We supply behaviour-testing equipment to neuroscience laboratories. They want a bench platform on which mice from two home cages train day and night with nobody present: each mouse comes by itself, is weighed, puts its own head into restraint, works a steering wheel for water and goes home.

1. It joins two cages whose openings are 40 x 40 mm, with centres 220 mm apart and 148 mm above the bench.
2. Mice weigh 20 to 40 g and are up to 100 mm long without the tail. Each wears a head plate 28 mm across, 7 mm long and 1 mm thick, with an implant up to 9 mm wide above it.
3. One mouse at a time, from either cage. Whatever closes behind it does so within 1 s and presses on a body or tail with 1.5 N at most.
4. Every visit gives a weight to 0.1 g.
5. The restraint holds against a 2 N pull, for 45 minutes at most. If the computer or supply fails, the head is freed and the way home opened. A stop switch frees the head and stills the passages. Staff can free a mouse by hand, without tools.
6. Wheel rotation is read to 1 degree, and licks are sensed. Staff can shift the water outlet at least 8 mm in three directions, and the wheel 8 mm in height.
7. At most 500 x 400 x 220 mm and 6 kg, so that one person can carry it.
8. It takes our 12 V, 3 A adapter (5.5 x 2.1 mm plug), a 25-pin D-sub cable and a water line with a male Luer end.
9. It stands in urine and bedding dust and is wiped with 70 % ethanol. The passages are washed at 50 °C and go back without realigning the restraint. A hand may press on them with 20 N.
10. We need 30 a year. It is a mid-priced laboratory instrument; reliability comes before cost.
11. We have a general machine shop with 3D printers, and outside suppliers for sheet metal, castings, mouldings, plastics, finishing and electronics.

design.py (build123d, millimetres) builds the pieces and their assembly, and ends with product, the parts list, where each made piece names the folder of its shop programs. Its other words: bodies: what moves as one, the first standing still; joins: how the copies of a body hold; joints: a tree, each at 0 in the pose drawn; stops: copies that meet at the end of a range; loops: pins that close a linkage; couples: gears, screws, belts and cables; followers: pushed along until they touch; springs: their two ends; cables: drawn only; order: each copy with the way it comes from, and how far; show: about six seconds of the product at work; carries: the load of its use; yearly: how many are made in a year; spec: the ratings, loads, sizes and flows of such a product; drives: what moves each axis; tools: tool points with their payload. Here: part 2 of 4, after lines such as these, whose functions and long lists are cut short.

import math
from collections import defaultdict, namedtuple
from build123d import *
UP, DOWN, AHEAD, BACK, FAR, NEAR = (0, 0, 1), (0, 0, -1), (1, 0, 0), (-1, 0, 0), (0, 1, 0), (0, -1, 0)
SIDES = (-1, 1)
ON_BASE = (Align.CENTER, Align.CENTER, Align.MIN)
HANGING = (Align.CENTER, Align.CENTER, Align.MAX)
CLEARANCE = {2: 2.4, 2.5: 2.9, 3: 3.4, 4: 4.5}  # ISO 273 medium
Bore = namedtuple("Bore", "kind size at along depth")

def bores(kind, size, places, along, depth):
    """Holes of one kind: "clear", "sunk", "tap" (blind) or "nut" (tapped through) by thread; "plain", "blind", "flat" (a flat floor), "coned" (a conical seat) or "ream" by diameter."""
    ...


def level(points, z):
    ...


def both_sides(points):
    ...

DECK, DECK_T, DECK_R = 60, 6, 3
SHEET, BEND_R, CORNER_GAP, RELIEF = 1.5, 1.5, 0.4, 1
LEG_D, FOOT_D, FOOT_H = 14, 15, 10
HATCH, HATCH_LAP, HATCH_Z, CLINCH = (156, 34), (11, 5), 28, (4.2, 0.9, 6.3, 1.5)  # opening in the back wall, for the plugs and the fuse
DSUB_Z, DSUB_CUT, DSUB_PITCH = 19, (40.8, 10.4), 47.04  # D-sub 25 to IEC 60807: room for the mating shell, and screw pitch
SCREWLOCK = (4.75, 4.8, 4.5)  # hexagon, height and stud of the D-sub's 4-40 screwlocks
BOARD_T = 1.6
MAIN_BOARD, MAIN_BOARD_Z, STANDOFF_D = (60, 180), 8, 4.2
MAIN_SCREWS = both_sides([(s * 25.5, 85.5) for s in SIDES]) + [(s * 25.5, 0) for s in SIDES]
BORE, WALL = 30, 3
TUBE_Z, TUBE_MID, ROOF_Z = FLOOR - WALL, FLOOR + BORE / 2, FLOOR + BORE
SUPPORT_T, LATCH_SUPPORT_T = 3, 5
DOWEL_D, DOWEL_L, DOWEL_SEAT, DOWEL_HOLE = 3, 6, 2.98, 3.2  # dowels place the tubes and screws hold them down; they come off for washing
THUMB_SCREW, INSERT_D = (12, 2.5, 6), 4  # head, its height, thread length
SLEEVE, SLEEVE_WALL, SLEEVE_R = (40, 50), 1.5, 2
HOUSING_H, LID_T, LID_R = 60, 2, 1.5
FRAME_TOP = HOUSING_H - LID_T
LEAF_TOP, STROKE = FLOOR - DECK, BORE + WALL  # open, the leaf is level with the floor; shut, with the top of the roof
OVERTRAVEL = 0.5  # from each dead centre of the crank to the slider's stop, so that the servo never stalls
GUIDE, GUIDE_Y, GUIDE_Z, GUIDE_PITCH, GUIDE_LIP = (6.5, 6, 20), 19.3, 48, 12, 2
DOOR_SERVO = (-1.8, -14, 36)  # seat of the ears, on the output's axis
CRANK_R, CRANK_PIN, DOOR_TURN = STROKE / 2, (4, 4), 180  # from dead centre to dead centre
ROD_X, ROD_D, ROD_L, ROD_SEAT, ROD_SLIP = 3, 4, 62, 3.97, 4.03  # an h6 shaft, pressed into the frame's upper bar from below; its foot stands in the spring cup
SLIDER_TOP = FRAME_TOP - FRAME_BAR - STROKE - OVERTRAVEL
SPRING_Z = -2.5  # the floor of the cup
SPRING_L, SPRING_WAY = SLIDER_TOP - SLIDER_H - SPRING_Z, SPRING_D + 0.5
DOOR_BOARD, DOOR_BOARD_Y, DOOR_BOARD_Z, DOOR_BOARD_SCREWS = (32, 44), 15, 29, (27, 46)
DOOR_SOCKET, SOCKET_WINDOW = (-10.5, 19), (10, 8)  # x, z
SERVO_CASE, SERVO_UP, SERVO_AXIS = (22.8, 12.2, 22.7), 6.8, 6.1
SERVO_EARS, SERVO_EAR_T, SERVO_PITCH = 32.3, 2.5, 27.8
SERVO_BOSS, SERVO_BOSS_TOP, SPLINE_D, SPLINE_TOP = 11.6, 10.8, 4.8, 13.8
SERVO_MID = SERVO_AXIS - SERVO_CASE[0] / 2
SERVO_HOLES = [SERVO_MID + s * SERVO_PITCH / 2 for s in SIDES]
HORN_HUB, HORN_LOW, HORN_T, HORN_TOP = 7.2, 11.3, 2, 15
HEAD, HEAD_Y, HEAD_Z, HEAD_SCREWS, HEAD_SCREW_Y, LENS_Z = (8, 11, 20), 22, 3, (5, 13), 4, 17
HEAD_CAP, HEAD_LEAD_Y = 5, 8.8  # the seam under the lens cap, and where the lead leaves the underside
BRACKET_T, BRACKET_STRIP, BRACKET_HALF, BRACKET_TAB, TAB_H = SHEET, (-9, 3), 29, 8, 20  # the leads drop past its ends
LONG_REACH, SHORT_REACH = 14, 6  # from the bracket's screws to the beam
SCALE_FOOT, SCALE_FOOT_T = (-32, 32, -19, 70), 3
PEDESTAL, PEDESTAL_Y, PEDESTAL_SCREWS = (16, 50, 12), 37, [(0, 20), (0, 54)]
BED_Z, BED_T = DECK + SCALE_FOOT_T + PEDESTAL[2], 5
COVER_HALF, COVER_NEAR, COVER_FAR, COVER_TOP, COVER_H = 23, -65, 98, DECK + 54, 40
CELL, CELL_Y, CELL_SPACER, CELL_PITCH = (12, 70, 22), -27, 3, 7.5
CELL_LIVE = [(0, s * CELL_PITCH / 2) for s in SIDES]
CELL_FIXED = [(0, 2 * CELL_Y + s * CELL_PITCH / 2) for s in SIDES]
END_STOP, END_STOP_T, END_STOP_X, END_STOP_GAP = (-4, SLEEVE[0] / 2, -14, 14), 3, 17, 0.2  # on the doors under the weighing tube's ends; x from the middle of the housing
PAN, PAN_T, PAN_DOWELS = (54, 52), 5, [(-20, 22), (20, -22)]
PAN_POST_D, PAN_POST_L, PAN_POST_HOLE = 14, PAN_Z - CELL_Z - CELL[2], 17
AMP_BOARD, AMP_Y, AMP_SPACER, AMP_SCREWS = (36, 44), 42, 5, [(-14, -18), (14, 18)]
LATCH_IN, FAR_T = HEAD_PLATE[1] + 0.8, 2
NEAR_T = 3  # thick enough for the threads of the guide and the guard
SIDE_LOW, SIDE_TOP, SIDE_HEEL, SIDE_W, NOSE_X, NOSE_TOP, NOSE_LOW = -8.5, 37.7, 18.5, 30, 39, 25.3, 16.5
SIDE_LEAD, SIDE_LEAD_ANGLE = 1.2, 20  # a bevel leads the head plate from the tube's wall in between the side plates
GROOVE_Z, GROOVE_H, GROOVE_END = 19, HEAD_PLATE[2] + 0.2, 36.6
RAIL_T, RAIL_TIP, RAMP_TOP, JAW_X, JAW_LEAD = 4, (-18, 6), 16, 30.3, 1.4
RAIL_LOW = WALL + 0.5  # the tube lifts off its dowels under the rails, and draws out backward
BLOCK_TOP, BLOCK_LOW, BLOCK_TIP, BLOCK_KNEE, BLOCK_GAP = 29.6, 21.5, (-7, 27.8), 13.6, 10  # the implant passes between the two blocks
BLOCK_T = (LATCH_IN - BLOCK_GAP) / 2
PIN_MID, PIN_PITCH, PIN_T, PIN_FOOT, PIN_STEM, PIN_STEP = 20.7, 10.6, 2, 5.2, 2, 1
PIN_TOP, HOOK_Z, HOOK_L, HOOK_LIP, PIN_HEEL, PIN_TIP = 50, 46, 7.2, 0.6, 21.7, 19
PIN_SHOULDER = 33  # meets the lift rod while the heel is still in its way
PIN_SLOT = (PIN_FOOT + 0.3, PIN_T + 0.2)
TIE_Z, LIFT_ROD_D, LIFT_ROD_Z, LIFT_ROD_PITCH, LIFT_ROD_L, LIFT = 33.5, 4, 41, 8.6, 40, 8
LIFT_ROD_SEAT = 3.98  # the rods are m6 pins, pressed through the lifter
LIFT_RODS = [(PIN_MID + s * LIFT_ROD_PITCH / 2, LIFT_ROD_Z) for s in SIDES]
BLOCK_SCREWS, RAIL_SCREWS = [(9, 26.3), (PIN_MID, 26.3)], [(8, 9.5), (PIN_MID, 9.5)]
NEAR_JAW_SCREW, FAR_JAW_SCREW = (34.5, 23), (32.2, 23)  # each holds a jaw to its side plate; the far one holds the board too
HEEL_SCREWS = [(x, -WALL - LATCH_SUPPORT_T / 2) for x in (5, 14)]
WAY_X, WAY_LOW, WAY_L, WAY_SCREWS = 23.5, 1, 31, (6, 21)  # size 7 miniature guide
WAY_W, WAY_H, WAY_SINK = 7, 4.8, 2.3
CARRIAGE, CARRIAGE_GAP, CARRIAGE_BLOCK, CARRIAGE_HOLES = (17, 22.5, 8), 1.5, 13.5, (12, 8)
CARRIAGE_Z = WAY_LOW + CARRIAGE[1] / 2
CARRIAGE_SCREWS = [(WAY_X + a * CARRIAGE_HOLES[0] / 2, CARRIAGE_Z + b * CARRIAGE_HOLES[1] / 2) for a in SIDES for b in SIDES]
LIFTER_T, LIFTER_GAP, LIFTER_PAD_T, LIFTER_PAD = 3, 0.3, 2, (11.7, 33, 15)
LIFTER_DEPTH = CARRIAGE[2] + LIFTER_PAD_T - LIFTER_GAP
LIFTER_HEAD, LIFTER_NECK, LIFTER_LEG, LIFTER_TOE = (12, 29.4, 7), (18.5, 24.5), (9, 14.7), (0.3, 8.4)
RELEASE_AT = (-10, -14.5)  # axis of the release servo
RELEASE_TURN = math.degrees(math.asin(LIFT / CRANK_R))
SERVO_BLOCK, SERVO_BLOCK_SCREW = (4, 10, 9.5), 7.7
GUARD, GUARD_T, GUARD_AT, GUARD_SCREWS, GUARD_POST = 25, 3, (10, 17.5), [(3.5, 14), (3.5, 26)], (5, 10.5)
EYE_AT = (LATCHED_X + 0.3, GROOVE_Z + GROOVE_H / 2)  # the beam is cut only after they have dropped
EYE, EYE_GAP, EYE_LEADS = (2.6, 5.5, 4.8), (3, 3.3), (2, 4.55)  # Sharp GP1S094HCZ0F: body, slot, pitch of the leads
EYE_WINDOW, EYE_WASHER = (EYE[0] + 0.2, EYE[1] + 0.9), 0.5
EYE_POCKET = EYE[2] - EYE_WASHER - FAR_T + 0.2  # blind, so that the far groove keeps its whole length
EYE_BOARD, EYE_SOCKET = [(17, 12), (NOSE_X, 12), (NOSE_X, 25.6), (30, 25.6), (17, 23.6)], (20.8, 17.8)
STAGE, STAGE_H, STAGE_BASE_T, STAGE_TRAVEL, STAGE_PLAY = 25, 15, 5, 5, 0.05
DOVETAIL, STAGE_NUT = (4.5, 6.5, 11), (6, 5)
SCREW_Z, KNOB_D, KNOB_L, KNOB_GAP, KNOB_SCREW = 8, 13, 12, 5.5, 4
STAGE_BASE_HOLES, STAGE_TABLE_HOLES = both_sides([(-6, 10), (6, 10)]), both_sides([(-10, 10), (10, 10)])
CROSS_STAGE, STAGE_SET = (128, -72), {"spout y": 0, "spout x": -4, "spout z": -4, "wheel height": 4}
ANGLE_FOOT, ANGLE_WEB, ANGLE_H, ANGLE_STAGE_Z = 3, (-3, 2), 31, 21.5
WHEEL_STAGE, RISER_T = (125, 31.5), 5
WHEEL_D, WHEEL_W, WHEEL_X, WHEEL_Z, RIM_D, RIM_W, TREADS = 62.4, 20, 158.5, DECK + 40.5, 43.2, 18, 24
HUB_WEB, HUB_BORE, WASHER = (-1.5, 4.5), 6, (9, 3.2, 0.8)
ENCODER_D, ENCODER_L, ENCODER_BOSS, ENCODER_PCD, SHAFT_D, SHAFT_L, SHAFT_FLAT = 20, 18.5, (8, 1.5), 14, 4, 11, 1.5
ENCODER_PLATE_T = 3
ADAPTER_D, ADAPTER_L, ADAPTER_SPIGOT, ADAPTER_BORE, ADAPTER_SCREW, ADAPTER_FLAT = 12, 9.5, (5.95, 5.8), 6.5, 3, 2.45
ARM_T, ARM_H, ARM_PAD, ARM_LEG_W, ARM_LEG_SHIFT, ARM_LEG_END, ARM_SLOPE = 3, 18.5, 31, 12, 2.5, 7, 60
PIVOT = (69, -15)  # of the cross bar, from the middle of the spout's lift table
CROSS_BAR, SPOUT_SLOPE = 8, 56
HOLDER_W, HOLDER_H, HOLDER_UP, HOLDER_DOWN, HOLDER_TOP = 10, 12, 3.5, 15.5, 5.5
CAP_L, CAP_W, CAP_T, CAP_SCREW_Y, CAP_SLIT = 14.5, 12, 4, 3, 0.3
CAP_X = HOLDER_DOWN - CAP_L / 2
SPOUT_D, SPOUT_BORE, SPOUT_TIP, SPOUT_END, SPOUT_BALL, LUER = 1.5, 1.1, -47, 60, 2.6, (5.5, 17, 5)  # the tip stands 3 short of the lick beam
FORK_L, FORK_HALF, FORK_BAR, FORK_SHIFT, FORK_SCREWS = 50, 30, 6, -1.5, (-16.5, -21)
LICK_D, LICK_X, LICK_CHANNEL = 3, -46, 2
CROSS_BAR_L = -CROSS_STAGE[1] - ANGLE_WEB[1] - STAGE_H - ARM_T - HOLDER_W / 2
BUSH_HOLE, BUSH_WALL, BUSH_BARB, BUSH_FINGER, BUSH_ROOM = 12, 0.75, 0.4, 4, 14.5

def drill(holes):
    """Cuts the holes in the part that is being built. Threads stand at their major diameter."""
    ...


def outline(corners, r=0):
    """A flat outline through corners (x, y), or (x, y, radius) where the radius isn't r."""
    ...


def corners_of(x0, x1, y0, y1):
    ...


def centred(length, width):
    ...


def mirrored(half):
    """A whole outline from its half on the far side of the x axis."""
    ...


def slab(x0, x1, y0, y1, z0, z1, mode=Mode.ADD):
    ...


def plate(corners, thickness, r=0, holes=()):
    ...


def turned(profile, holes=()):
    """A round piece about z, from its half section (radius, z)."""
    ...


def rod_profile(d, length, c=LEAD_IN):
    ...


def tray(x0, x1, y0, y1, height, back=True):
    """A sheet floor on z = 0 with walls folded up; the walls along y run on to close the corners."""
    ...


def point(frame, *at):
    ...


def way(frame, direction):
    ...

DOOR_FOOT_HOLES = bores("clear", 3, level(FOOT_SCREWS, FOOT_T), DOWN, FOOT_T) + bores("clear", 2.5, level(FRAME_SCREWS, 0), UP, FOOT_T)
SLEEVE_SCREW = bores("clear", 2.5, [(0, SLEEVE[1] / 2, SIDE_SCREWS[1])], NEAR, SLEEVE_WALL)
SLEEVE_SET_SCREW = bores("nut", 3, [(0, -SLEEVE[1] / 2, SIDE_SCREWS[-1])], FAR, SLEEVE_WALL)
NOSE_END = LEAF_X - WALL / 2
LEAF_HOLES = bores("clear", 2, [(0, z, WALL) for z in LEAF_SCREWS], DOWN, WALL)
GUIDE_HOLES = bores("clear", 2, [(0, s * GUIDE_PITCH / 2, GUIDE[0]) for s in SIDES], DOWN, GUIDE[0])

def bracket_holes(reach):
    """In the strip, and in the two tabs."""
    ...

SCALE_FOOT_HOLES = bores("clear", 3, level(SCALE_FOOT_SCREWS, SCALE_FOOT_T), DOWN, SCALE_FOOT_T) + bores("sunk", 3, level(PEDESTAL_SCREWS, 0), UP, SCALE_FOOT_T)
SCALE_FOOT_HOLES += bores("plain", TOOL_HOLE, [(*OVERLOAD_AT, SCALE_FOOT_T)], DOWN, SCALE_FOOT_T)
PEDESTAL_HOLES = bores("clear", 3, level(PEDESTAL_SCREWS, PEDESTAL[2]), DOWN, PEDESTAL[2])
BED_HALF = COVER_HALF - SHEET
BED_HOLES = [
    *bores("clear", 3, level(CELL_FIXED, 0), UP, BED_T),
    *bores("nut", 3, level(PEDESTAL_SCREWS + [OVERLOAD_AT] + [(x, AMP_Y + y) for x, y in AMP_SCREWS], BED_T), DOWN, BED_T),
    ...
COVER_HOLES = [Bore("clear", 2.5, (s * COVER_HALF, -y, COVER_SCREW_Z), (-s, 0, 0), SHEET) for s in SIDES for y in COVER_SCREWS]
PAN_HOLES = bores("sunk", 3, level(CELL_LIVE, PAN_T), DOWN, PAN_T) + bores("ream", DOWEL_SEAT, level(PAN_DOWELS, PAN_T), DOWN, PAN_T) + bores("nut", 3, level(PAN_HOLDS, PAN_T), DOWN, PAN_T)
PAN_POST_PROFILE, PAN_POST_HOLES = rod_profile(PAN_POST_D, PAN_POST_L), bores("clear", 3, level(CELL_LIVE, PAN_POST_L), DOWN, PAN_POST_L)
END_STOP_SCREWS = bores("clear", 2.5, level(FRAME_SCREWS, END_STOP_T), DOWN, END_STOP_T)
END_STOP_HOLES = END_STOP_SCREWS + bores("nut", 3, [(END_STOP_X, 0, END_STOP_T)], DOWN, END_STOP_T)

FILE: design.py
def make_scale_foot(holes=SCALE_FOOT_HOLES):
    return plate(corners_of(*SCALE_FOOT), SCALE_FOOT_T, 1, holes)


def make_scale_pedestal(holes=PEDESTAL_HOLES):
    return plate([(x, PEDESTAL_Y + y) for x, y in centred(*PEDESTAL[:2])], PEDESTAL[2], 0, holes)


def make_scale_bed(holes=BED_HOLES):
    return plate(corners_of(-BED_HALF, BED_HALF, COVER_NEAR + SHEET + CORNER_GAP, COVER_FAR - SHEET - CORNER_GAP), BED_T, 2, holes)


def make_scale_cover():
    """Drawn as it is folded, top face down."""
    with BuildPart() as cover:
        tray(-COVER_HALF, COVER_HALF, -COVER_FAR, -COVER_NEAR, COVER_H)
        Hole(PAN_POST_HOLE / 2)
        drill(COVER_HOLES)
    return cover.part


def make_scale_pan(holes=PAN_HOLES):
    return plate(centred(*PAN), PAN_T, 1, holes)


def make_pan_post():
    return turned(PAN_POST_PROFILE, PAN_POST_HOLES)


def make_end_stop(holes=END_STOP_HOLES):
    return plate(corners_of(*END_STOP), END_STOP_T, 1, holes)


# ================================================================ latch: flat pieces lie with their height along y, and z toward the near side
SIDE_OUTLINE = [(0, SIDE_LOW), (SIDE_HEEL, SIDE_LOW), (SIDE_HEEL, NOSE_LOW - NOSE_X + SIDE_HEEL), (NOSE_X, NOSE_LOW), (NOSE_X, NOSE_TOP), (SIDE_W, NOSE_TOP), (SIDE_W, SIDE_TOP), (0, SIDE_TOP)]
CHEEK_SCREWS = BLOCK_SCREWS + [(PIN_MID, TIE_Z)]
NEAR_PLATE_HOLES = [*bores("sunk", 2, level(CHEEK_SCREWS + HEEL_SCREWS, NEAR_T), DOWN, NEAR_T), *bores("clear", 2, [(*NEAR_JAW_SCREW, NEAR_T)], DOWN, NEAR_T),
                    *bores("nut", 2, level([(WAY_X, z) for z in WAY_SCREWS] + GUARD_SCREWS + RAIL_SCREWS, NEAR_T), DOWN, NEAR_T)]
FAR_PLATE_HOLES = bores("clear", 2, level(CHEEK_SCREWS + RAIL_SCREWS + [FAR_JAW_SCREW], 0), UP, FAR_T) + bores("clear", 2.5, level(HEEL_SCREWS, 0), UP, FAR_T)
NEAR_RAIL_HOLES = bores("sunk", 2, level(RAIL_SCREWS, 0), UP, RAIL_T) + bores("nut", 2, [(*NEAR_JAW_SCREW, 0)], UP, RAIL_T)
FAR_RAIL_HOLES = bores("nut", 2, level(RAIL_SCREWS + [FAR_JAW_SCREW], 0), UP, RAIL_T)


def with_eye_window(piece, depth):
    with BuildPart() as part:
        add(piece)
        with BuildSketch():
            with Locations(EYE_AT):
                RectangleRounded(*EYE_WINDOW, 0.55)
        extrude(amount=depth, mode=Mode.SUBTRACT)
    return part.part


def with_lead_in(piece, face, inward):
    """Bevels the rear edge of the face at z = face; the metal lies inward of it."""
    with BuildPart() as part:
        add(piece)
        with BuildSketch(Plane.XZ):
            Polygon((0, face), (0, face + inward * SIDE_LEAD), (SIDE_LEAD / math.tan(math.radians(SIDE_LEAD_ANGLE)), face), align=None)
        extrude(amount=SIDE_TOP, both=True, mode=Mode.SUBTRACT)
    return part.part


def make_near_side_plate(holes=NEAR_PLATE_HOLES):
    return with_lead_in(plate(SIDE_OUTLINE, NEAR_T, 1, holes), 0, 1)


def make_far_side_plate(holes=FAR_PLATE_HOLES):
    return with_lead_in(with_eye_window(plate(SIDE_OUTLINE, FAR_T, 1, holes), FAR_T), FAR_T, -1)


def make_near_rail(holes=NEAR_RAIL_HOLES):
    """The ramp leads the head plate's wing up into the blind groove. The jaw's lead-in starts above the guide block's underside, so that no ledge meets the wing."""
    top, end = GROOVE_Z + GROOVE_H, GROOVE_H / 2 - 0.05
    return plate([(RAIL_TIP[0], RAIL_LOW, 1.2), (NOSE_X - NOSE_LOW + RAIL_LOW, RAIL_LOW), (NOSE_X, NOSE_LOW), (NOSE_X, NOSE_TOP), (JAW_X, NOSE_TOP, 0.3), (JAW_X, BLOCK_LOW + 0.2, 0),
                  (JAW_X + JAW_LEAD, top, 0), (GROOVE_END, top, end), (GROOVE_END, GROOVE_Z, end), (RAMP_TOP - 2, GROOVE_Z, 12), (*RAIL_TIP, 1.2)], RAIL_T, 1, holes)


def make_far_rail(holes=FAR_RAIL_HOLES):
    return with_eye_window(make_near_rail(holes), EYE_POCKET)


BLOCK_HOLES = {-1: bores("tap", 2, level(BLOCK_SCREWS, BLOCK_T), DOWN, 6), 1: bores("tap", 2, level(BLOCK_SCREWS, 0), UP, 6)}


def guide_block(s, holes):
    """The side plate closes the two ways for the pins."""
    z = 0 if s > 0 else BLOCK_T - PIN_SLOT[1]
    with BuildPart() as block:
        extrude(outline([(BLOCK_TIP[0], BLOCK_TOP), (*BLOCK_TIP, 1), (BLOCK_KNEE - 1, BLOCK_LOW), (SIDE_W, BLOCK_LOW), (SIDE_W, BLOCK_TOP)]), BLOCK_T, dir=UP)
        for x in (PIN_MID + k * PIN_PITCH / 2 for k in SIDES):
            slab(x - PIN_SLOT[0] / 2, x + PIN_SLOT[0] / 2, 0, BLOCK_TOP, z, z + PIN_SLOT[1], Mode.SUBTRACT)
        drill(holes)
    return block.part


def make_near_guide_block(holes=BLOCK_HOLES[-1]):
    return guide_block(-1, holes)


def make_far_guide_block(holes=BLOCK_HOLES[1]):
    return guide_block(1, holes)


def latch_pin(s):
    """About the middle of its foot; the hook opens toward s. The slant faces the cages, and the step rests on the block."""
    foot = PIN_FOOT / 2
    back = -s * (foot + PIN_STEP)
    stem, hook = back + s * PIN_STEM, back + s * HOOK_L
    outer, inner = [(-foot, PIN_HEEL, 0.5), (foot, PIN_TIP, 0.3)][::s]
    return plate([inner, (s * foot, PIN_SHOULDER, 0.5), (stem, PIN_SHOULDER, 1), (stem, HOOK_Z, 1), (hook - s * 1.3, HOOK_Z, 0), (hook - s * 0.6, HOOK_Z - HOOK_LIP, 0), (hook, HOOK_Z - HOOK_LIP, 0.3),
                  (hook, PIN_TOP, 1), (back, PIN_TOP, 1), (back, BLOCK_TOP, 0), (-s * foot, BLOCK_TOP, 0), outer], PIN_T)


def make_rear_pin():
    return latch_pin(1)


def make_front_pin():
    return latch_pin(-1)


TIE_PROFILE, TIE_HOLES = rod_profile(LIFT_ROD_D, LATCH_IN, 0.2), [Bore("tap", 2, (0, 0, z), along, 6) for z, along in ((LATCH_IN, DOWN), (0, UP))]
GUARD_POST_PROFILE, GUARD_POST_HOLES = rod_profile(*GUARD_POST, 0.2), bores("clear", 2, [(0, 0, GUARD_POST[1])], DOWN, GUARD_POST[1])
GUARD_HOLES = bores("sunk", 2, level(GUARD_SCREWS, GUARD_T), DOWN, GUARD_T)
LIFTER_HOLES = bores("ream", LIFT_ROD_SEAT, level(LIFT_RODS, 0), UP, LIFTER_T) + bores("sunk", 2, level(CARRIAGE_SCREWS, LIFTER_DEPTH), DOWN, LIFTER_PAD_T)
SERVO_BLOCK_HOLES = bores("tap", 2, [(0, SERVO_BLOCK_SCREW, 0)], DOWN, 5.8) + bores("tap", 2, [(0, 0, RELEASE_AT[1] + WALL + LATCH_SUPPORT_T)], FAR, 4.2)


def make_tie_rod():
    return turned(TIE_PROFILE, TIE_HOLES)


def make_guard_post():
    return turned(GUARD_POST_PROFILE, GUARD_POST_HOLES)


def make_guard(holes=GUARD_HOLES):
    return plate([(GUARD_AT[0] + x, GUARD_AT[1] + y) for x, y in centred(GUARD, GUARD)], GUARD_T, 0.5, holes)


def make_lifter(holes=LIFTER_HOLES):
    """A thin hooked blade beside the side plate, with a pad that reaches over the guide's carriage."""
    (head_0, head_1, head_h), (neck, knee), (leg_0, leg_1), (toe, toe_h) = LIFTER_HEAD, LIFTER_NECK, LIFTER_LEG, LIFTER_TOE
    top, chin, sole, instep = LIFT_ROD_Z + head_h / 2, LIFT_ROD_Z - head_h / 2, RELEASE_AT[1] - toe_h / 2, RELEASE_AT[1] + toe_h / 2
    pad_0, pad_1, pad_h = LIFTER_PAD
    swing = CRANK_R * (1 - math.cos(math.radians(RELEASE_TURN)))
    with BuildPart() as lifter:
        extrude(outline([(toe, sole), (leg_1, sole), (leg_1, knee), (neck, knee), (neck, chin), (head_1, chin), (head_1, top), (head_0, top), (head_0, knee + 6), (leg_0, knee + 3), (leg_0, instep), (toe, instep)], 1.6), LIFTER_T, dir=UP)
        slab(pad_0, leg_1, CARRIAGE_Z - pad_h / 2, CARRIAGE_Z + pad_h / 2, 0, LIFTER_DEPTH)
        slab(pad_0, pad_1, CARRIAGE_Z - pad_h / 2, CARRIAGE_Z + pad_h / 2, LIFTER_DEPTH - LIFTER_PAD_T, LIFTER_DEPTH)
        with BuildSketch():
            with Locations((RELEASE_AT[0] + CRANK_R - swing / 2, RELEASE_AT[1])):
                SlotCenterToCenter(swing + 1, CRANK_PIN[0] + 0.08)
        extrude(amount=LIFTER_T, mode=Mode.SUBTRACT)
        drill(holes)
    return lifter.part


def make_servo_block(holes=SERVO_BLOCK_HOLES):
    with BuildPart() as block:
        Box(*SERVO_BLOCK, align=(Align.CENTER, Align.MIN, Align.MAX))
        drill(holes)
    return block.part


# ================================================================ wheel and spout
ANGLE_FOOT_HOLES = bores("sunk", 2, level(STAGE_TABLE_HOLES, ANGLE_FOOT), DOWN, ANGLE_FOOT)
ANGLE_WEB_HOLES = bores("sunk", 2, [(y, ANGLE_WEB[0], ANGLE_STAGE_Z + x) for x, y in STAGE_BASE_HOLES], FAR, ANGLE_WEB[1] - ANGLE_WEB[0])
ANGLE_HOLES = ANGLE_FOOT_HOLES + ANGLE_WEB_HOLES
RISER_HOLES = bores("clear", 2, level(STAGE_TABLE_HOLES, RISER_T), DOWN, RISER_T)
WHEEL_TABLE_Z = DECK + RISER_T + ANGLE_STAGE_Z + STAGE_SET["wheel height"]
ENCODER_AT = (-WHEEL_STAGE[1], WHEEL_Z - WHEEL_TABLE_Z)  # from the middle of the wheel's lift table
TABLE_SCREWS = bores("clear", 2, level(STAGE_TABLE_HOLES, ENCODER_PLATE_T), DOWN, ENCODER_PLATE_T)
ENCODER_SCREWS = bores("clear", 2, [(ENCODER_AT[0] + s * ENCODER_PCD / 2, ENCODER_AT[1], ENCODER_PLATE_T) for s in SIDES], DOWN, ENCODER_PLATE_T)
ENCODER_PLATE_HOLES = TABLE_SCREWS + ENCODER_SCREWS + bores("ream", ENCODER_BOSS[0], [(*ENCODER_AT, 0)], UP, ENCODER_PLATE_T)
ADAPTER_END = ADAPTER_L + ADAPTER_SPIGOT[1]
ADAPTER_PROFILE = [*rod_profile(ADAPTER_D, ADAPTER_L)[:5], (ADAPTER_SPIGOT[0] / 2, ADAPTER_L), *rod_profile(ADAPTER_SPIGOT[0], ADAPTER_END)[3:]]
ADAPTER_HOLES = [Bore("ream", SHAFT_D, (0, 0, 0), UP, ADAPTER_BORE), Bore("nut", 3, (0, 0, ADAPTER_END), DOWN, ADAPTER_END - ADAPTER_BORE),
                 Bore("nut", 3, (0, ADAPTER_D / 2, ADAPTER_SCREW), NEAR, ADAPTER_D / 2 - 1.3)]


def make_stage_angle(holes=ANGLE_HOLES):
    with BuildPart() as angle:
        Box(STAGE, STAGE, ANGLE_FOOT, align=ON_BASE)
        slab(-STAGE / 2, STAGE / 2, *ANGLE_WEB, 0, ANGLE_H)
        drill(holes)
    return angle.part


def make_riser(holes=RISER_HOLES):
    return plate(centred(STAGE, STAGE), RISER_T, 1, holes)


def make_encoder_plate(holes=ENCODER_PLATE_HOLES):
    (x, y), half, r = ENCODER_AT, STAGE / 2 + 0.5, ENCODER_D / 2 + 1
    return plate([(-half, -half), (half, -half), (half, half), (-half, half, 3), (x + r, y + r, 3), (x - r, y + r, r - 1), (x - r, y - r, r - 1), (x + r / 2, y - r, 3)], ENCODER_PLATE_T, 1, holes)


def make_wheel_adapter():
    with BuildPart() as adapter:
        add(turned(ADAPTER_PROFILE, ADAPTER_HOLES))
        slab(-ADAPTER_D, ADAPTER_D, ADAPTER_FLAT, ADAPTER_D, ADAPTER_L, ADAPTER_END, Mode.SUBTRACT)  # keys the hub
    return adapter.part


def on_leg(down, out):
    """A point of the arm, down its sloping leg and out across it from the pivot."""
    c, s = math.cos(math.radians(ARM_SLOPE)), math.sin(math.radians(ARM_SLOPE))
    return PIVOT[0] + down * c + out * s, PIVOT[1] - down * s + out * c


ARM_TABLE_SCREWS = bores("clear", 2, level(STAGE_TABLE_HOLES, 0), UP, ARM_T)
ARM_PIVOT_SCREW = bores("clear", 3, [(*PIVOT, ARM_T)], DOWN, ARM_T)
ARM_HOLES = ARM_TABLE_SCREWS + ARM_PIVOT_SCREW
CROSS_BAR_HOLES = [Bore("tap", 3, (0, -HOLDER_W / 2, 0), NEAR, 7), Bore("tap", 3, (0, -HOLDER_W / 2 - CROSS_BAR_L, 0), FAR, 8),
                   *bores("nut", 2, [(-CROSS_BAR / 2, y, FORK_SHIFT) for y in FORK_SCREWS], AHEAD, CROSS_BAR)]
HOLDER_PIVOT_SCREW = bores("clear", 3, [(0, HOLDER_W / 2, 0)], NEAR, HOLDER_W)
CAP_SCREWS = both_sides([(CAP_X, CAP_SCREW_Y)])
HOLDER_HOLES = HOLDER_PIVOT_SCREW + bores("tap", 2, level(CAP_SCREWS, HOLDER_TOP), DOWN, 5)
SPOUT_Z = HOLDER_TOP + CAP_SLIT / 2
CAP_HOLES = bores("sunk", 2, level(CAP_SCREWS, CAP_T), DOWN, CAP_T)
FORK_SCREW_HOLES = bores("clear", 2, [(-FORK_BAR, y, 0) for y in FORK_SCREWS], AHEAD, FORK_BAR)
FORK_HOLES = FORK_SCREW_HOLES + [Bore("ream", LICK_D, (LICK_X, s * FORK_HALF, 0), (0, -s, 0), FORK_BAR) for s in SIDES]


def make_spout_arm(holes=ARM_HOLES):
    half, low = STAGE / 2, STAGE / 2 - ARM_H
    inner, outer = (on_leg(ARM_LEG_END, ARM_LEG_SHIFT + s * ARM_LEG_W / 2) for s in SIDES)
    run = 1 / math.tan(math.radians(ARM_SLOPE))
    return plate([(-half, -half), (ARM_PAD - half, -half), (ARM_PAD - half, low, 1.6), (inner[0] - (low - inner[1]) * run, low, 1.6), inner, outer,
                  (outer[0] - (half - outer[1]) * run, half), (-half, half)], ARM_T, 0.5, holes)


def make_cross_bar(holes=CROSS_BAR_HOLES):
    with BuildPart() as bar:
        slab(-CROSS_BAR / 2, CROSS_BAR / 2, -HOLDER_W / 2 - CROSS_BAR_L, -HOLDER_W / 2, -CROSS_BAR / 2, CROSS_BAR / 2)
        drill(holes)
    return bar.part


def spout_seat(z):
    return bores("plain", SPOUT_D, [(HOLDER_DOWN, 0, z)], BACK, HOLDER_UP + HOLDER_DOWN)


def make_spout_holder(holes=HOLDER_HOLES + spout_seat(SPOUT_Z)):
    with BuildPart() as holder:
        slab(-HOLDER_UP, HOLDER_DOWN, -HOLDER_W / 2, HOLDER_W / 2, HOLDER_TOP - HOLDER_H, HOLDER_TOP)
        drill(holes)
    return holder.part


def make_spout_cap(holes=CAP_HOLES + spout_seat(-CAP_SLIT / 2)):
    return plate([(CAP_X + x, y) for x, y in centred(CAP_L, CAP_W)], CAP_T, 0, holes)


def make_lick_fork(holes=FORK_HOLES):
    inner = FORK_HALF - FORK_BAR
    with BuildPart() as fork:
        extrude(outline(mirrored([(0, FORK_HALF), (-FORK_L, FORK_HALF), (-FORK_L, inner), (-FORK_BAR, inner, 0)]), 0.5), FORK_BAR / 2, both=True)
        with BuildSketch(Plane.XY.offset(-FORK_BAR / 2)):  # channels for the leads
            with Locations(*both_sides([(0, FORK_HALF - FORK_BAR / 2)])):
                SlotCenterToCenter(-2 * LICK_X, LICK_CHANNEL)
        extrude(amount=LICK_CHANNEL, mode=Mode.SUBTRACT)
        drill(holes)
    return fork.part


# ================================================================ circuit boards, bare
DOOR_BOARD_HOLES = [(0, z - DOOR_BOARD_Z) for z in DOOR_BOARD_SCREWS]
EYE_BOARD_OUTLINE, EYE_BOARD_HOLES = ([(EYE_AT[0] - x, z - EYE_AT[1]) for x, z in points] for points in (EYE_BOARD, [FAR_JAW_SCREW]))  # about the interrupter


def board(corners, holes, screw):
    return plate(corners, BOARD_T, 0, bores("plain", screw + 0.2, level(holes, BOARD_T), DOWN, BOARD_T))


def make_door_board():
    return board(centred(*DOOR_BOARD), DOOR_BOARD_HOLES, 2)


def make_latch_board():
    return board(EYE_BOARD_OUTLINE, EYE_BOARD_HOLES, 2)


def make_scale_board():
    return board(centred(*AMP_BOARD), AMP_SCREWS, 3)


def make_interface_board():
    return board(centred(*MAIN_BOARD), MAIN_SCREWS, 3)


# ================================================================ bought parts
SCREW_HEADS = {  # head diameter, height, key
    "ISO4762": {2: (3.8, 2, 1.5), 2.5: (4.5, 2.5, 2), 3: (5.5, 3, 2.5)},
    "ISO7380": {2.5: (4.7, 1.4, 1.5), 3: (5.7, 1.65, 2)},
    "ISO10642": {2: (4.48, 1.24, 1.3), 3: (6.72, 1.86, 2)},
    "ISO7045": {2: (4, 1.6, 0)},
    "ISO4026": {3: (3, 0, 1.5)},
}


def make_screw(standard, m, length):
    d, h, key = SCREW_HEADS[standard][m]
    r, c, tip = d / 2, 0.1 * m, [(0, -length), (0.4 * m, -length), (m / 2, 0.1 * m - length)]
    top = h if standard not in ("ISO10642", "ISO4026") else 0
    head = {"ISO4762": [(m / 2, 0), (r, 0), (r, h - c), (r - c, h)], "ISO10642": [(m / 2, -h), (r, 0)], "ISO4026": [(r, 0)]}.get(standard, [(m / 2, 0), (r, 0), (r, 0.3 * h), (0.8 * r, 0.72 * h), (0.5 * r, h)])
    with BuildPart() as screw:
        add(turned([*tip, *head, (0, top)]))
        with BuildSketch(Plane.XY.offset(top)):
            if key:
                RegularPolygon(key / 2, 6, major_radius=False)
            else:
                Rectangle(m, m / 4)
                Rectangle(m / 4, m)
        extrude(amount=-0.4 * m, mode=Mode.SUBTRACT)
    return screw.part


def make_dowel(d, length):
    return turned(rod_profile(d, length, d / 10))


def make_thumb_screw():
    d, h, length = THUMB_SCREW
    with BuildPart() as screw:
        add(turned([(0, -length), (1.2, -length), (1.5, 0.3 - length), (1.5, 0), *rod_profile(d, h)[1:]]))
        with Locations((0, 0, h / 2)):
            with PolarLocations(d / 2, 34):  # straight knurl
                Box(0.6, 0.6, h, rotation=(0, 0, 45), mode=Mode.SUBTRACT)
    return screw.part


def make_insert():
    return turned([(1.5, -WALL), (INSERT_D / 2, -WALL), (INSERT_D / 2, 0), (1.5, 0)])


def make_clinch_nut():
    shank, depth, body, height = CLINCH
    return turned([(1.5, -depth), (shank / 2, -depth), (shank / 2, 0), (body / 2, 0), (body / 2, height), (1.5, height)])


def make_servo_case():
    length, width, height = SERVO_CASE
    with BuildPart() as case:
        with BuildSketch(Plane.XY.offset(SERVO_UP)):
            with Locations((SERVO_MID, 0)):
                RectangleRounded(length, width, 0.6)
        extrude(amount=-height)
        with BuildSketch():
            with Locations((SERVO_MID, 0)):
                RectangleRounded(SERVO_EARS, width, 1)
            with Locations(*[(x, 0) for x in SERVO_HOLES]):
                Circle(1.05, mode=Mode.SUBTRACT)
        extrude(amount=SERVO_EAR_T)
        with BuildSketch(Plane.XY.offset(SERVO_UP)):
            Circle(SERVO_BOSS / 2)
            with Locations((-6.6, 0)):
                Circle(2.8)
        extrude(amount=SERVO_BOSS_TOP - SERVO_UP)
        drill(bores("plain", SPLINE_D + 0.1, [(0, 0, SERVO_BOSS_TOP)], DOWN, 4))
    return case.part


def make_servo_output():
    low = SERVO_BOSS_TOP - 4
    return turned([(0, low), (SPLINE_D / 2, low), (SPLINE_D / 2, SPLINE_TOP), (1, SPLINE_TOP), (1, SPLINE_TOP - 5), (0, SPLINE_TOP - 5)])  # 21-tooth spline


def make_servo_horn():
    with BuildPart() as horn:
        with Locations((0, 0, HORN_LOW)):
            Cylinder(HORN_HUB / 2, HORN_TOP - HORN_LOW, align=ON_BASE)
        with BuildSketch(Plane.XY.offset(HORN_TOP - HORN_T)):
            Polygon((0, -3), (CRANK_R, -2.5), (CRANK_R, 2.5), (0, 3), align=None)
            with Locations((CRANK_R, 0)):
                Circle(2.5)
        extrude(amount=HORN_T)
        drill(bores("plain", 2.1, [(0, 0, HORN_TOP), (CRANK_R, 0, HORN_TOP)], DOWN, HORN_T) + bores("plain", SPLINE_D, [(0, 0, HORN_LOW)], UP, SPLINE_TOP - HORN_LOW))
    return horn.part


HEAD_THREADS = bores("nut", 2, [(HEAD[0] / 2, HEAD_SCREW_Y, z) for z in HEAD_SCREWS], BACK, HEAD[0])
CELL_THREADS = bores("nut", 3, level(CELL_LIVE, CELL[2]), DOWN, 10) + bores("nut", 3, level(CELL_FIXED, 0), UP, 10)
CARRIAGE_THREADS = bores("nut", 2, [(x - WAY_X, y - CARRIAGE_Z, CARRIAGE[2]) for x, y in CARRIAGE_SCREWS], DOWN, 2.5)
BASE_THREADS, TABLE_THREADS = bores("nut", 2, level(STAGE_BASE_HOLES, 0), UP, STAGE_BASE_T), bores("nut", 2, level(STAGE_TABLE_HOLES, STAGE_H), DOWN, 6)
ENCODER_THREADS = bores("nut", 2, [(s * ENCODER_PCD / 2, 0, 0) for s in SIDES], DOWN, 4)
DSUB_THREADS = bores("nut", 3, [(s * DSUB_PITCH / 2, 0, 0) for s in SIDES], DOWN, 3)


def make_beam_head():
    with BuildPart() as head:
        Box(*HEAD, align=(Align.CENTER, Align.MIN, Align.MIN))
        chamfer(head.edges().filter_by(Axis.Z) + head.edges().group_by(Axis.Z)[-1], 0.4)
        with BuildSketch(Plane.XY.offset(HEAD[2] - HEAD_CAP)):  # seam of the lens cap
            with Locations((0, HEAD[1] / 2)):
                Rectangle(*HEAD[:2])
                Rectangle(HEAD[0] - 0.5, HEAD[1] - 0.5, mode=Mode.SUBTRACT)
        extrude(amount=0.3, mode=Mode.SUBTRACT)
        drill(HEAD_THREADS + bores("plain", 3, [(0, 0, LENS_Z)], FAR, 0.5))
    return head.part

def make_load_cell():
    with BuildPart() as cell:
        with Locations((0, CELL_Y, 0)):
            Box(*CELL, align=ON_BASE)
        with BuildSketch(Plane.YZ):  # the parallelogram flexure
            with Locations((CELL_Y, CELL[2] / 2)):
                Rectangle(22, 10)
                with GridLocations(22, 1, 2, 1):
                    Circle(9.5)
        extrude(amount=CELL[0], both=True, mode=Mode.SUBTRACT)
        drill(CELL_THREADS)
    return cell.part


def way_section(play):
    w, n, h = WAY_W / 2 + play, 2.9 + play, WAY_H
    half = [(w, -play), (w, 0.45 * h), (n, 0.58 * h), (n, 0.68 * h), (w, 0.8 * h), (w, h + play)]
    return Plane.XZ * outline(half + [(-x, z) for x, z in reversed(half)])


def make_guide_rail():
    with BuildPart() as rail:
        extrude(way_section(0), WAY_L, dir=FAR)
        with Locations(*[(0, z - WAY_LOW, WAY_H) for z in WAY_SCREWS]):
            CounterBoreHole(CLEARANCE[2] / 2, 2.1, WAY_SINK)
    return rail.part


def make_carriage():
    width, length, height = CARRIAGE
    with BuildPart() as carriage:
        slab(-width / 2, width / 2, -CARRIAGE_BLOCK / 2, CARRIAGE_BLOCK / 2, CARRIAGE_GAP, height)
        slab(0.25 - width / 2, width / 2 - 0.25, -length / 2, length / 2, CARRIAGE_GAP, height - 0.3)
        extrude(way_section(0.05), length, both=True, mode=Mode.SUBTRACT)
        drill(CARRIAGE_THREADS)
    return carriage.part


SADDLE_TOP = Pos(0, 0, STAGE_H) * Rot(0, 0, 90)


def dovetail(play):
    root, top, z = DOVETAIL
    return Plane.YZ * outline([(-root - play, STAGE_BASE_T), (root + play, STAGE_BASE_T), (top + play, z + play), (-top - play, z + play)])


def make_stage_base(holes=BASE_THREADS):
    room = STAGE_NUT[0] / 2 + STAGE_TRAVEL
    with BuildPart() as base:
        Box(STAGE, STAGE, STAGE_BASE_T, align=ON_BASE)
        extrude(dovetail(0), STAGE / 2, both=True)
        slab(-room, room, -STAGE_NUT[1] / 2 - 0.2, STAGE_NUT[1] / 2 + 0.2, STAGE_BASE_T, STAGE_H, Mode.SUBTRACT)
        drill(bores("plain", 3.06, [(-STAGE / 2, 0, SCREW_Z)], AHEAD, STAGE) + bores("plain", 4.2, [(-STAGE / 2, 0, SCREW_Z)], AHEAD, 1.5))
        drill(holes)
    return base.part


def make_stage_table(holes=TABLE_THREADS):
    with BuildPart() as table:
        slab(-STAGE / 2, STAGE / 2, -STAGE / 2, STAGE / 2, STAGE_BASE_T + STAGE_PLAY, STAGE_H)
        extrude(dovetail(STAGE_PLAY), STAGE / 2, both=True, mode=Mode.SUBTRACT)
        slab(-STAGE_NUT[0] / 2, STAGE_NUT[0] / 2, -STAGE_NUT[1] / 2, STAGE_NUT[1] / 2, STAGE_BASE_T + 0.4, STAGE_H)
        drill(bores("nut", 3, [(-STAGE_NUT[0] / 2, 0, SCREW_Z)], AHEAD, STAGE_NUT[0]) + holes)
    return table.part


def make_stage_saddle():
    """The middle of the cross stage: a table below, a base at right angles above."""
    with BuildPart() as saddle:
        add(make_stage_table(holes=[]))
        with Locations(SADDLE_TOP):
            add(make_stage_base(holes=[]))
    return saddle.part


def make_stage_screw():
    """Along z: lead screw M3 x 0.5 with its knurled knob."""
    end, knob = STAGE / 2, STAGE / 2 + KNOB_GAP
    with BuildPart() as screw:
        add(turned([(0, -end), (2, -end), (2, 1.45 - end), (1.5, 1.45 - end), (1.5, end + STAGE_PLAY), (2.2, end + STAGE_PLAY), (2.2, knob), *[(r, z + knob) for r, z in rod_profile(KNOB_D, KNOB_L, 0.7)[1:]]]))
        with Locations((0, 0, knob + KNOB_L / 2)):
            with PolarLocations(KNOB_D / 2, 24):
                Box(0.45, 0.45, KNOB_L, rotation=(0, 0, 45), mode=Mode.SUBTRACT)
        for out in (Vector(AHEAD), Vector(NEAR)):  # the knob's two set screws, sunk in their holes
            at = out * KNOB_D / 2 + Vector(0, 0, knob + KNOB_SCREW)
            drill(bores("plain", 3, [at], tuple(-out), 1) + bores("plain", 1.5, [at], tuple(-out), 2.5))
    return screw.part


def make_encoder_case():
    with BuildPart() as case:
        Cylinder(ENCODER_D / 2, ENCODER_L, align=HANGING)
        chamfer(case.edges().sort_by(Axis.Z)[0], 0.8)
        Cylinder(ENCODER_BOSS[0] / 2 - 0.01, ENCODER_BOSS[1], align=ON_BASE)
        drill(bores("plain", SHAFT_D + 0.04, [(0, 0, ENCODER_BOSS[1])], DOWN, 13.5) + ENCODER_THREADS)
    return case.part


def make_encoder_shaft():
    with BuildPart() as shaft:
        add(turned([(r, z - 12) for r, z in rod_profile(SHAFT_D - 0.02, SHAFT_L + 12)]))
        slab(-SHAFT_D, SHAFT_D, SHAFT_FLAT, SHAFT_D, 4, SHAFT_L, Mode.SUBTRACT)  # flat for the set screw
    return shaft.part


def make_tyre():
    r, w, shoulder = WHEEL_D / 2, WHEEL_W / 2, 3
    half = [(RIM_D / 2, w - 1), (RIM_D / 2 + 1.5, w), (r - shoulder, w), (r, w - shoulder), (r, 0.5), (r - 1, 0.5)]
    with BuildPart() as tyre:
        add(turned(half + [(x, -z) for x, z in reversed(half)]))
        for s in SIDES:  # staggered tread blocks
            with Locations((0, 0, s * w / 2)):
                with PolarLocations(r, TREADS, start_angle=s * 90 / TREADS):
                    Box(1.8, 1.4, w, mode=Mode.SUBTRACT)
    return tyre.part


def make_wheel_hub():
    r, w, (back, front) = RIM_D / 2, RIM_W / 2, HUB_WEB
    with BuildPart() as hub:
        add(turned([(HUB_BORE / 2, back), (6, back), (6, front - 2), (r - 1.6, front - 2), (r - 1.6, -w), (r, -w), (r, w), (r - 1.6, w), (r - 1.6, front), (HUB_BORE / 2, front)]))
        slab(-HUB_BORE / 2, HUB_BORE / 2, HUB_BORE / 2 - 0.5, HUB_BORE / 2, back, front)  # D-shaped bore
        with PolarLocations(0.6 * r, 6):
            Hole(3.5)
    return hub.part


def make_spout():
    """Feeding needle along z, with a ball tip."""
    with BuildPart() as spout:
        with Locations((0, 0, SPOUT_TIP + SPOUT_BALL / 2)):
            Sphere(SPOUT_BALL / 2)
            Cylinder(SPOUT_D / 2, SPOUT_END - LUER[1] + LUER[2] - SPOUT_TIP - SPOUT_BALL / 2, align=ON_BASE)
        Hole(SPOUT_BORE / 2)
    return spout.part


def make_spout_hub():
    """Female Luer taper, 6 percent, ISO 80369-7."""
    r, seat, start = LUER[0] / 2, SPOUT_D / 2 + 0.02, SPOUT_END - LUER[1]
    return turned([(seat, start), (1.4, start), (r, start + 6), (r, SPOUT_END), (2.14, SPOUT_END), (1.9, SPOUT_END - 8), (SPOUT_BORE / 2, SPOUT_END - 10), (SPOUT_BORE / 2, start + LUER[2]), (seat, start + LUER[2])])


def make_lick_optic():
    return turned([(0, 0), (LICK_D / 2 - 0.02, 0), (LICK_D / 2 - 0.02, FORK_BAR - 0.6), (0.8, FORK_BAR), (0, FORK_BAR)])


def make_interrupter():
    with BuildPart() as eye:
        Box(*EYE, align=HANGING)
        slab(-EYE[0], EYE[0], -EYE_GAP[0] / 2, EYE_GAP[0] / 2, -EYE[2], EYE_GAP[1] - EYE[2], Mode.SUBTRACT)
    return eye.part


PH_SOCKET, PH_PLUG = (7.9, 4.5, 6), (6.7, 3.3, 6.8)  # JST PH, 3 poles at 2 mm


def make_ph_socket():
    with BuildPart() as socket:
        Box(*PH_SOCKET, align=ON_BASE)
        with Locations((0, 0, 1.2)):
            Box(*PH_PLUG, align=ON_BASE, mode=Mode.SUBTRACT)
        slab(-1.2, 1.2, 0, PH_SOCKET[1], 3, PH_SOCKET[2], Mode.SUBTRACT)  # keyway
    return socket.part


def make_ph_plug():
    with BuildPart() as plug:
        with Locations((0, 0, 1.2)):
            Box(PH_PLUG[0] + 0.04, PH_PLUG[1] + 0.04, PH_PLUG[2], align=ON_BASE)  # a friction fit
        slab(-1.1, 1.1, 0, PH_SOCKET[1] / 2, 3.2, PH_PLUG[2] + 1.2)  # key
    return plug.part


def make_grommet(hole, bore, flange, lip):
    h, b, f = hole / 2, bore / 2, flange / 2
    return turned([(b, lip), (f - 0.6, lip), (f, 0), (h, 0), (h, -SHEET), (f, -SHEET), (f - 0.6, -SHEET - lip), (b, -SHEET - lip)])


def make_bush(grip):
    """Two fingers hook over the far edge of the hole."""
    r, bore, side = BUSH_HOLE / 2, BUSH_HOLE / 2 - BUSH_WALL, BUSH_FINGER / 2
    with BuildPart() as bush:
        add(turned([(bore + 0.3, -1), (r + BUSH_WALL, -1), (r + BUSH_WALL, 0), (r, 0), (r, grip), (r + BUSH_BARB, grip), (r - 0.3, grip + 1.4), (bore, grip + 1.4), (bore, -0.7)]))
        for s in SIDES:
            slab(-BUSH_HOLE, BUSH_HOLE, s * side, s * BUSH_HOLE, grip, grip + 2, Mode.SUBTRACT)
            slab(-BUSH_HOLE, BUSH_HOLE, s * side, s * (side + 0.5), 0.5, grip, Mode.SUBTRACT)
    return bush.part


def make_rubber_foot():
    with BuildPart() as foot:
        Cone(6.3, FOOT_D / 2, FOOT_H, align=HANGING)
        fillet(foot.edges().group_by(Axis.Z)[0], 0.9)
        Cylinder(FOOT_D / 2 - 1, 1.5, align=HANGING, mode=Mode.SUBTRACT)
    return foot.part


def make_foot_stud():
    return turned([(0, -1.5), (FOOT_D / 2 - 1, -1.5), (FOOT_D / 2 - 1, 0), (2, 0), (2, 9.6), (1.6, 10), (0, 10)])


def make_jack():
    return turned([(0, -13), (3.25, -13), (3.25, -8), (4, -8), (4, 0), (5, 0), (5, 2), (2.85, 2), (2.85, -7), (1, -7), (1, 1), (0, 1)])


def make_jack_nut():
    with BuildPart() as nut:
        with BuildSketch():
            RegularPolygon(5, 6, major_radius=False)
            Circle(4, mode=Mode.SUBTRACT)
        extrude(amount=2)
    return nut.part


def make_rocker():
    with BuildPart() as rocker:
        Box(21, 15, 2, align=ON_BASE)
        Box(19, 12.7, 11, align=HANGING)
        slab(-3.9, 3.9, -2.4, 2.4, -17.1, -11)
        with BuildSketch(Plane.XZ):
            Polygon((-8.3, 2), (8.3, 2), (8.3, 5.1), (-8.3, 3), align=None)
        extrude(amount=5, both=True)
    return rocker.part


def make_dsub():
    """Its flange lies behind the panel, on z = 0."""
    with BuildPart() as socket:
        Box(53, 12.5, 3, align=HANGING)
        slab(-19.5, 19.5, -5, 5, -9, -3)
        extrude(outline([(-19.5, 4), (-18, -4), (18, -4), (19.5, 4)], 2.4), 6.2, dir=UP)
        with Locations(*[(2.77 * (k - (n - 1) / 2), y, 6.2) for n, y in ((13, 1.42), (12, -1.42)) for k in range(n)]):
            Cylinder(0.55, 3, align=HANGING, mode=Mode.SUBTRACT)
        drill(DSUB_THREADS)
    return socket.part


def make_screwlock():
    flats, height, stud = SCREWLOCK
    with BuildPart() as lock:
        with BuildSketch():
            RegularPolygon(flats / 2, 6, major_radius=False)
        extrude(amount=height)
        Cylinder(1.5, stud, align=HANGING)
        drill(bores("plain", 2.85, [(0, 0, height)], DOWN, height - 1))
    return lock.part


# ================================================================ putting it together
PLACES, BODIES, SCREWS = defaultdict(list), defaultdict(list, frame=[]), {}
JOINS, JOINTS, STOPS, LOOPS, COUPLES, FOLLOWERS, SPRINGS, DRIVES = ([] for _ in range(8))
SCREW_NAMES = {"ISO4762": "cap", "ISO7380": "button", "ISO10642": "countersunk", "ISO7045": "pan", "ISO4026": "set"}
CAP, BUTTON, SUNK, PAN_HEAD, GRUB = SCREW_NAMES
WORLD = Location()


def facing(origin, z_dir, x_dir=None):
    return Plane(origin, x_dir=x_dir, z_dir=z_dir).location


def fit(piece, place, body="frame"):
    """Places one more copy of the piece and gives its name."""
    PLACES[piece].append(place)
    BODIES[body].append(f"{piece}-{len(PLACES[piece])}")
    return BODIES[body][-1]


def put(names, direction=None, travel=0, frame=WORLD):
    step = {"put": [names] if isinstance(names, str) else list(names)}
    return step | {"from": way(frame, direction), "travel": travel} if direction else step


def group(name, steps, direction, travel, frame=WORLD):
    return [{"group": name, "steps": steps}, put("@" + name, direction, travel, frame)]


def screw_in(standard, length, frame, holes, body="frame", coat="", reach=3):
    """The steps that drive a screw into each of these holes, one step for each direction. Set screws, and those that hold cranks, lifter and wheel, get threadlocker."""
    alike = defaultdict(list)
    for hole in holes:
        piece = f"{coat} {SCREW_NAMES[standard]} screw".strip().capitalize() + f" M{hole.size}x{length}"
        SCREWS[piece] = (standard, hole.size, length)
        out = tuple(-v for v in hole.along)
        alike[out].append(fit(piece, frame * facing(hole.at, out), body))
    return [put(names, out, length + reach, frame) for out, names in alike.items()]


def of_kind(holes, kind):
    return [hole for hole in holes if hole.kind == kind]


def join(how, piece, *others):
    JOINS.extend([piece, other, how] for other in others)


def joint(name, kind, frame, axis, span=None, on="frame", **more):
    """A joint through the origin of frame, which moves the body of the same name."""
    JOINTS.append({"name": name, "type": kind, "on": on, "moves": name, "at": point(frame, 0, 0, 0), "axis": way(frame, axis), **({"range": list(span)} if span else {}), **more})


def stops(name, pairs):
    STOPS.extend({"joint": name, "at": value, "between": list(pair)} for value, pair in pairs.items())


def dowels(carrier, points, z, piece="Dowel"):
    """Pressed in from above, until their lower ends are at z."""
    pins = [fit(piece, Pos(x, y, z)) for x, y in points]
    join("press", carrier, *pins)
    return put(pins, UP, DOWEL_L + 2)


def bushes(carrier, ways, z, grip):
    names = [fit(f"Cable bush {grip}", Pos(*p, z)) for p in ways]
    for name in names:
        join("snap", name, carrier)
    return put(names, DOWN, grip + 4)


def servo(name, frame, horn_angle, turn, travel, side):
    """A servo with its crank, whose pin stands on the outer (1) or inner (-1) side: the steps that screw it down and fit the crank, and the crank pin."""
    case, output = fit("Servo case", frame), fit("Servo output", frame, name)
    crank, out = frame * Rot(0, 0, horn_angle), (0, 0, side)
    pin_face, screw_face = (HORN_TOP, HORN_TOP - HORN_T)[::side]
    horn, pin = fit("Servo horn", crank, name), fit("Crank pin", crank * facing((CRANK_R, 0, pin_face), out), name)
    joint(name, "hinge", frame, UP, (0, turn))
    DRIVES.append({"joint": name, "by": [case, output], "rated": 0.06, "peak": 0.18, "speed": 600})
    body = [put([case, output], UP, travel, frame), *screw_in(PAN_HEAD, 6, frame, bores("clear", 2, [(x, 0, SERVO_EAR_T) for x in SERVO_HOLES], DOWN, SERVO_EAR_T))]
    arm = group(name, [put(horn), put(pin, out, 6, frame), *screw_in(PAN_HEAD, 5, crank, bores("clear", 2, [(CRANK_R, 0, screw_face)], out, HORN_T), name)], UP, 20, frame)
    return body, arm + screw_in(PAN_HEAD, 5, crank, bores("clear", 2, [(0, 0, HORN_TOP)], DOWN, HORN_T), name), pin


BEAMS = {}  # where the lead leaves each head


def beam(name, frame, reach):
    """The steps that build a bracket with its emitter and receiver."""
    steps = [put(fit("Long beam bracket" if reach == LONG_REACH else "Short beam bracket", frame))]
    for piece, turn in (("Beam emitter", 0), ("Beam receiver", 180)):
        head = frame * Pos(-reach, 0, HEAD_Z) * Rot(0, 0, turn) * Pos(0, HEAD_Y, 0)
        steps.append(put(fit(piece, head), AHEAD, 20, frame))
        BEAMS[f"{name} {piece.lower()}"] = point(head, 0, HEAD_LEAD_Y, 0)
    return steps + screw_in(PAN_HEAD, 6, frame, bracket_holes(reach)[1])


def plug_in(board, frame):
    socket, plug = fit("PH socket", frame), fit("PH plug", frame)
    join("solder", board, socket)
    join("press", socket, plug)  # the plug holds by its friction lock and is pulled by hand
    return socket, plug


SERVO_IN_DOOR = facing(DOOR_SERVO, AHEAD, UP)
DOOR_BOARD_AT = facing((0, DOOR_BOARD_Y, DOOR_BOARD_Z), FAR, BACK)
DOOR_PLUG = (DOOR_SOCKET[0], DOOR_BOARD_Y + BOARD_T + 1.2 + PH_PLUG[2], DOOR_SOCKET[1])


def end_stop(frame):
    """Lies on the beam bracket, under the same two screws; its set screw takes a press on the weighing tube's end."""
    low = HOUSING_H + BRACKET_T
    stop_at, tip = frame * Pos(0, 0, low), TUBE_Z - END_STOP_GAP - DECK - low
    return [put(fit("End stop", stop_at), UP, 20), *screw_in(BUTTON, 12, stop_at, END_STOP_SCREWS),
            *screw_in(GRUB, 8, stop_at, bores("nut", 3, [(END_STOP_X, 0, tip)], DOWN, END_STOP_T))]


def door_unit(name, frame):
    """The crank holds the door down; when the crank rises, the spring lifts the leaf after it.
    The spring goes in from below, over the rod; with the crank turned up, the cup in the foot closes it by about a quarter."""
    door, front = f"{name} door", SLEEVE[0] / 2
    carrier, foot, rod = fit("Door frame", frame), fit("Door foot", frame), fit("Guide rod", frame * Pos(ROD_X, 0, FRAME_TOP - ROD_L))
    slider, spring, cup = fit("Door slider", frame, door), fit("Door spring", frame * Pos(ROD_X, 0, SPRING_Z)), fit("Spring cup", frame * Pos(ROD_X, 0, 0))
    motor, crank, pin = servo(f"{name} crank", frame * SERVO_IN_DOOR, -DOOR_TURN, DOOR_TURN, 30, 1)
    pcb = fit("Door board", frame * DOOR_BOARD_AT)
    socket, plug = plug_in(pcb, frame * facing((DOOR_SOCKET[0], DOOR_BOARD_Y + BOARD_T, DOOR_SOCKET[1]), FAR, BACK))
    leaf_at, guides_at = frame * facing((NOSE_END, 0, 0), AHEAD, FAR), {s: frame * facing((front, s * GUIDE_Y, GUIDE_Z), AHEAD, (0, s, 0)) for s in SIDES}
    bracket_at, reach = frame * Pos(0, 0, HOUSING_H) * Rot(0, 0, 180 * (name != "exit")), SHORT_REACH if "branch" in name else LONG_REACH
    join("press", carrier, rod)
    joint(door, "slide", frame * Pos(ROD_X, 0, SLIDER_TOP), UP, (-OVERTRAVEL, STROKE + OVERTRAVEL))
    stops(door, {-OVERTRAVEL: (slider, foot), STROKE + OVERTRAVEL: (slider, carrier)})
    FOLLOWERS.append({"joint": door, "between": [slider, pin], "toward": 1})
    SPRINGS.append({"copy": spring, "from": ["frame", point(frame, ROD_X, 0, SPRING_Z)], "to": [door, point(frame, ROD_X, 0, SPRING_Z + SPRING_L)]})
    steps = [
        put(carrier), *motor, *crank, put(slider, AHEAD, 25, frame), put(rod, DOWN, ROD_L + 2),
        *group(f"{name} board", [put(pcb), put(socket, FAR, 5, frame)], FAR, 15, frame),
        *screw_in(PAN_HEAD, 5, frame * DOOR_BOARD_AT, bores("clear", 2, level(DOOR_BOARD_HOLES, BOARD_T), DOWN, BOARD_T)),
        put(spring, DOWN, 17), *group(f"{name} foot", [put(foot), put(cup, UP, 7)], DOWN, 8),
        *screw_in(BUTTON, 6, frame, [hole for hole in DOOR_FOOT_HOLES if hole.along == UP]),
        put(fit("Door sleeve", frame), UP, HOUSING_H + 2), *screw_in(BUTTON, 6, frame, SLEEVE_SCREW), *screw_in(GRUB, 3, frame, SLEEVE_SET_SCREW), put(plug, FAR, 10, frame),
        put(fit("Leaf", leaf_at, door), AHEAD, 10, frame), *screw_in(PAN_HEAD, 8, leaf_at, LEAF_HOLES, door),
        *[step for s, place in guides_at.items() for step in (put(fit("Leaf guide", place), (0, s, 0), 12, frame), *screw_in(PAN_HEAD, 8, place, GUIDE_HOLES))],
    ]
    return [
        *group(f"{name} unit", steps, UP, 100), *screw_in(BUTTON, 6, frame, [hole for hole in DOOR_FOOT_HOLES if hole.along == DOWN]),
        put(fit("Door lid", frame * Pos(0, 0, FRAME_TOP)), UP, 20), *group(f"{name} beam", beam(name, bracket_at, reach), UP, 30), *(end_stop(frame) if name in ("exit", "entry") else screw_in(BUTTON, 8, bracket_at, bracket_holes(reach)[0])),
    ]


AMP_Z = BED_Z + BED_T + AMP_SPACER
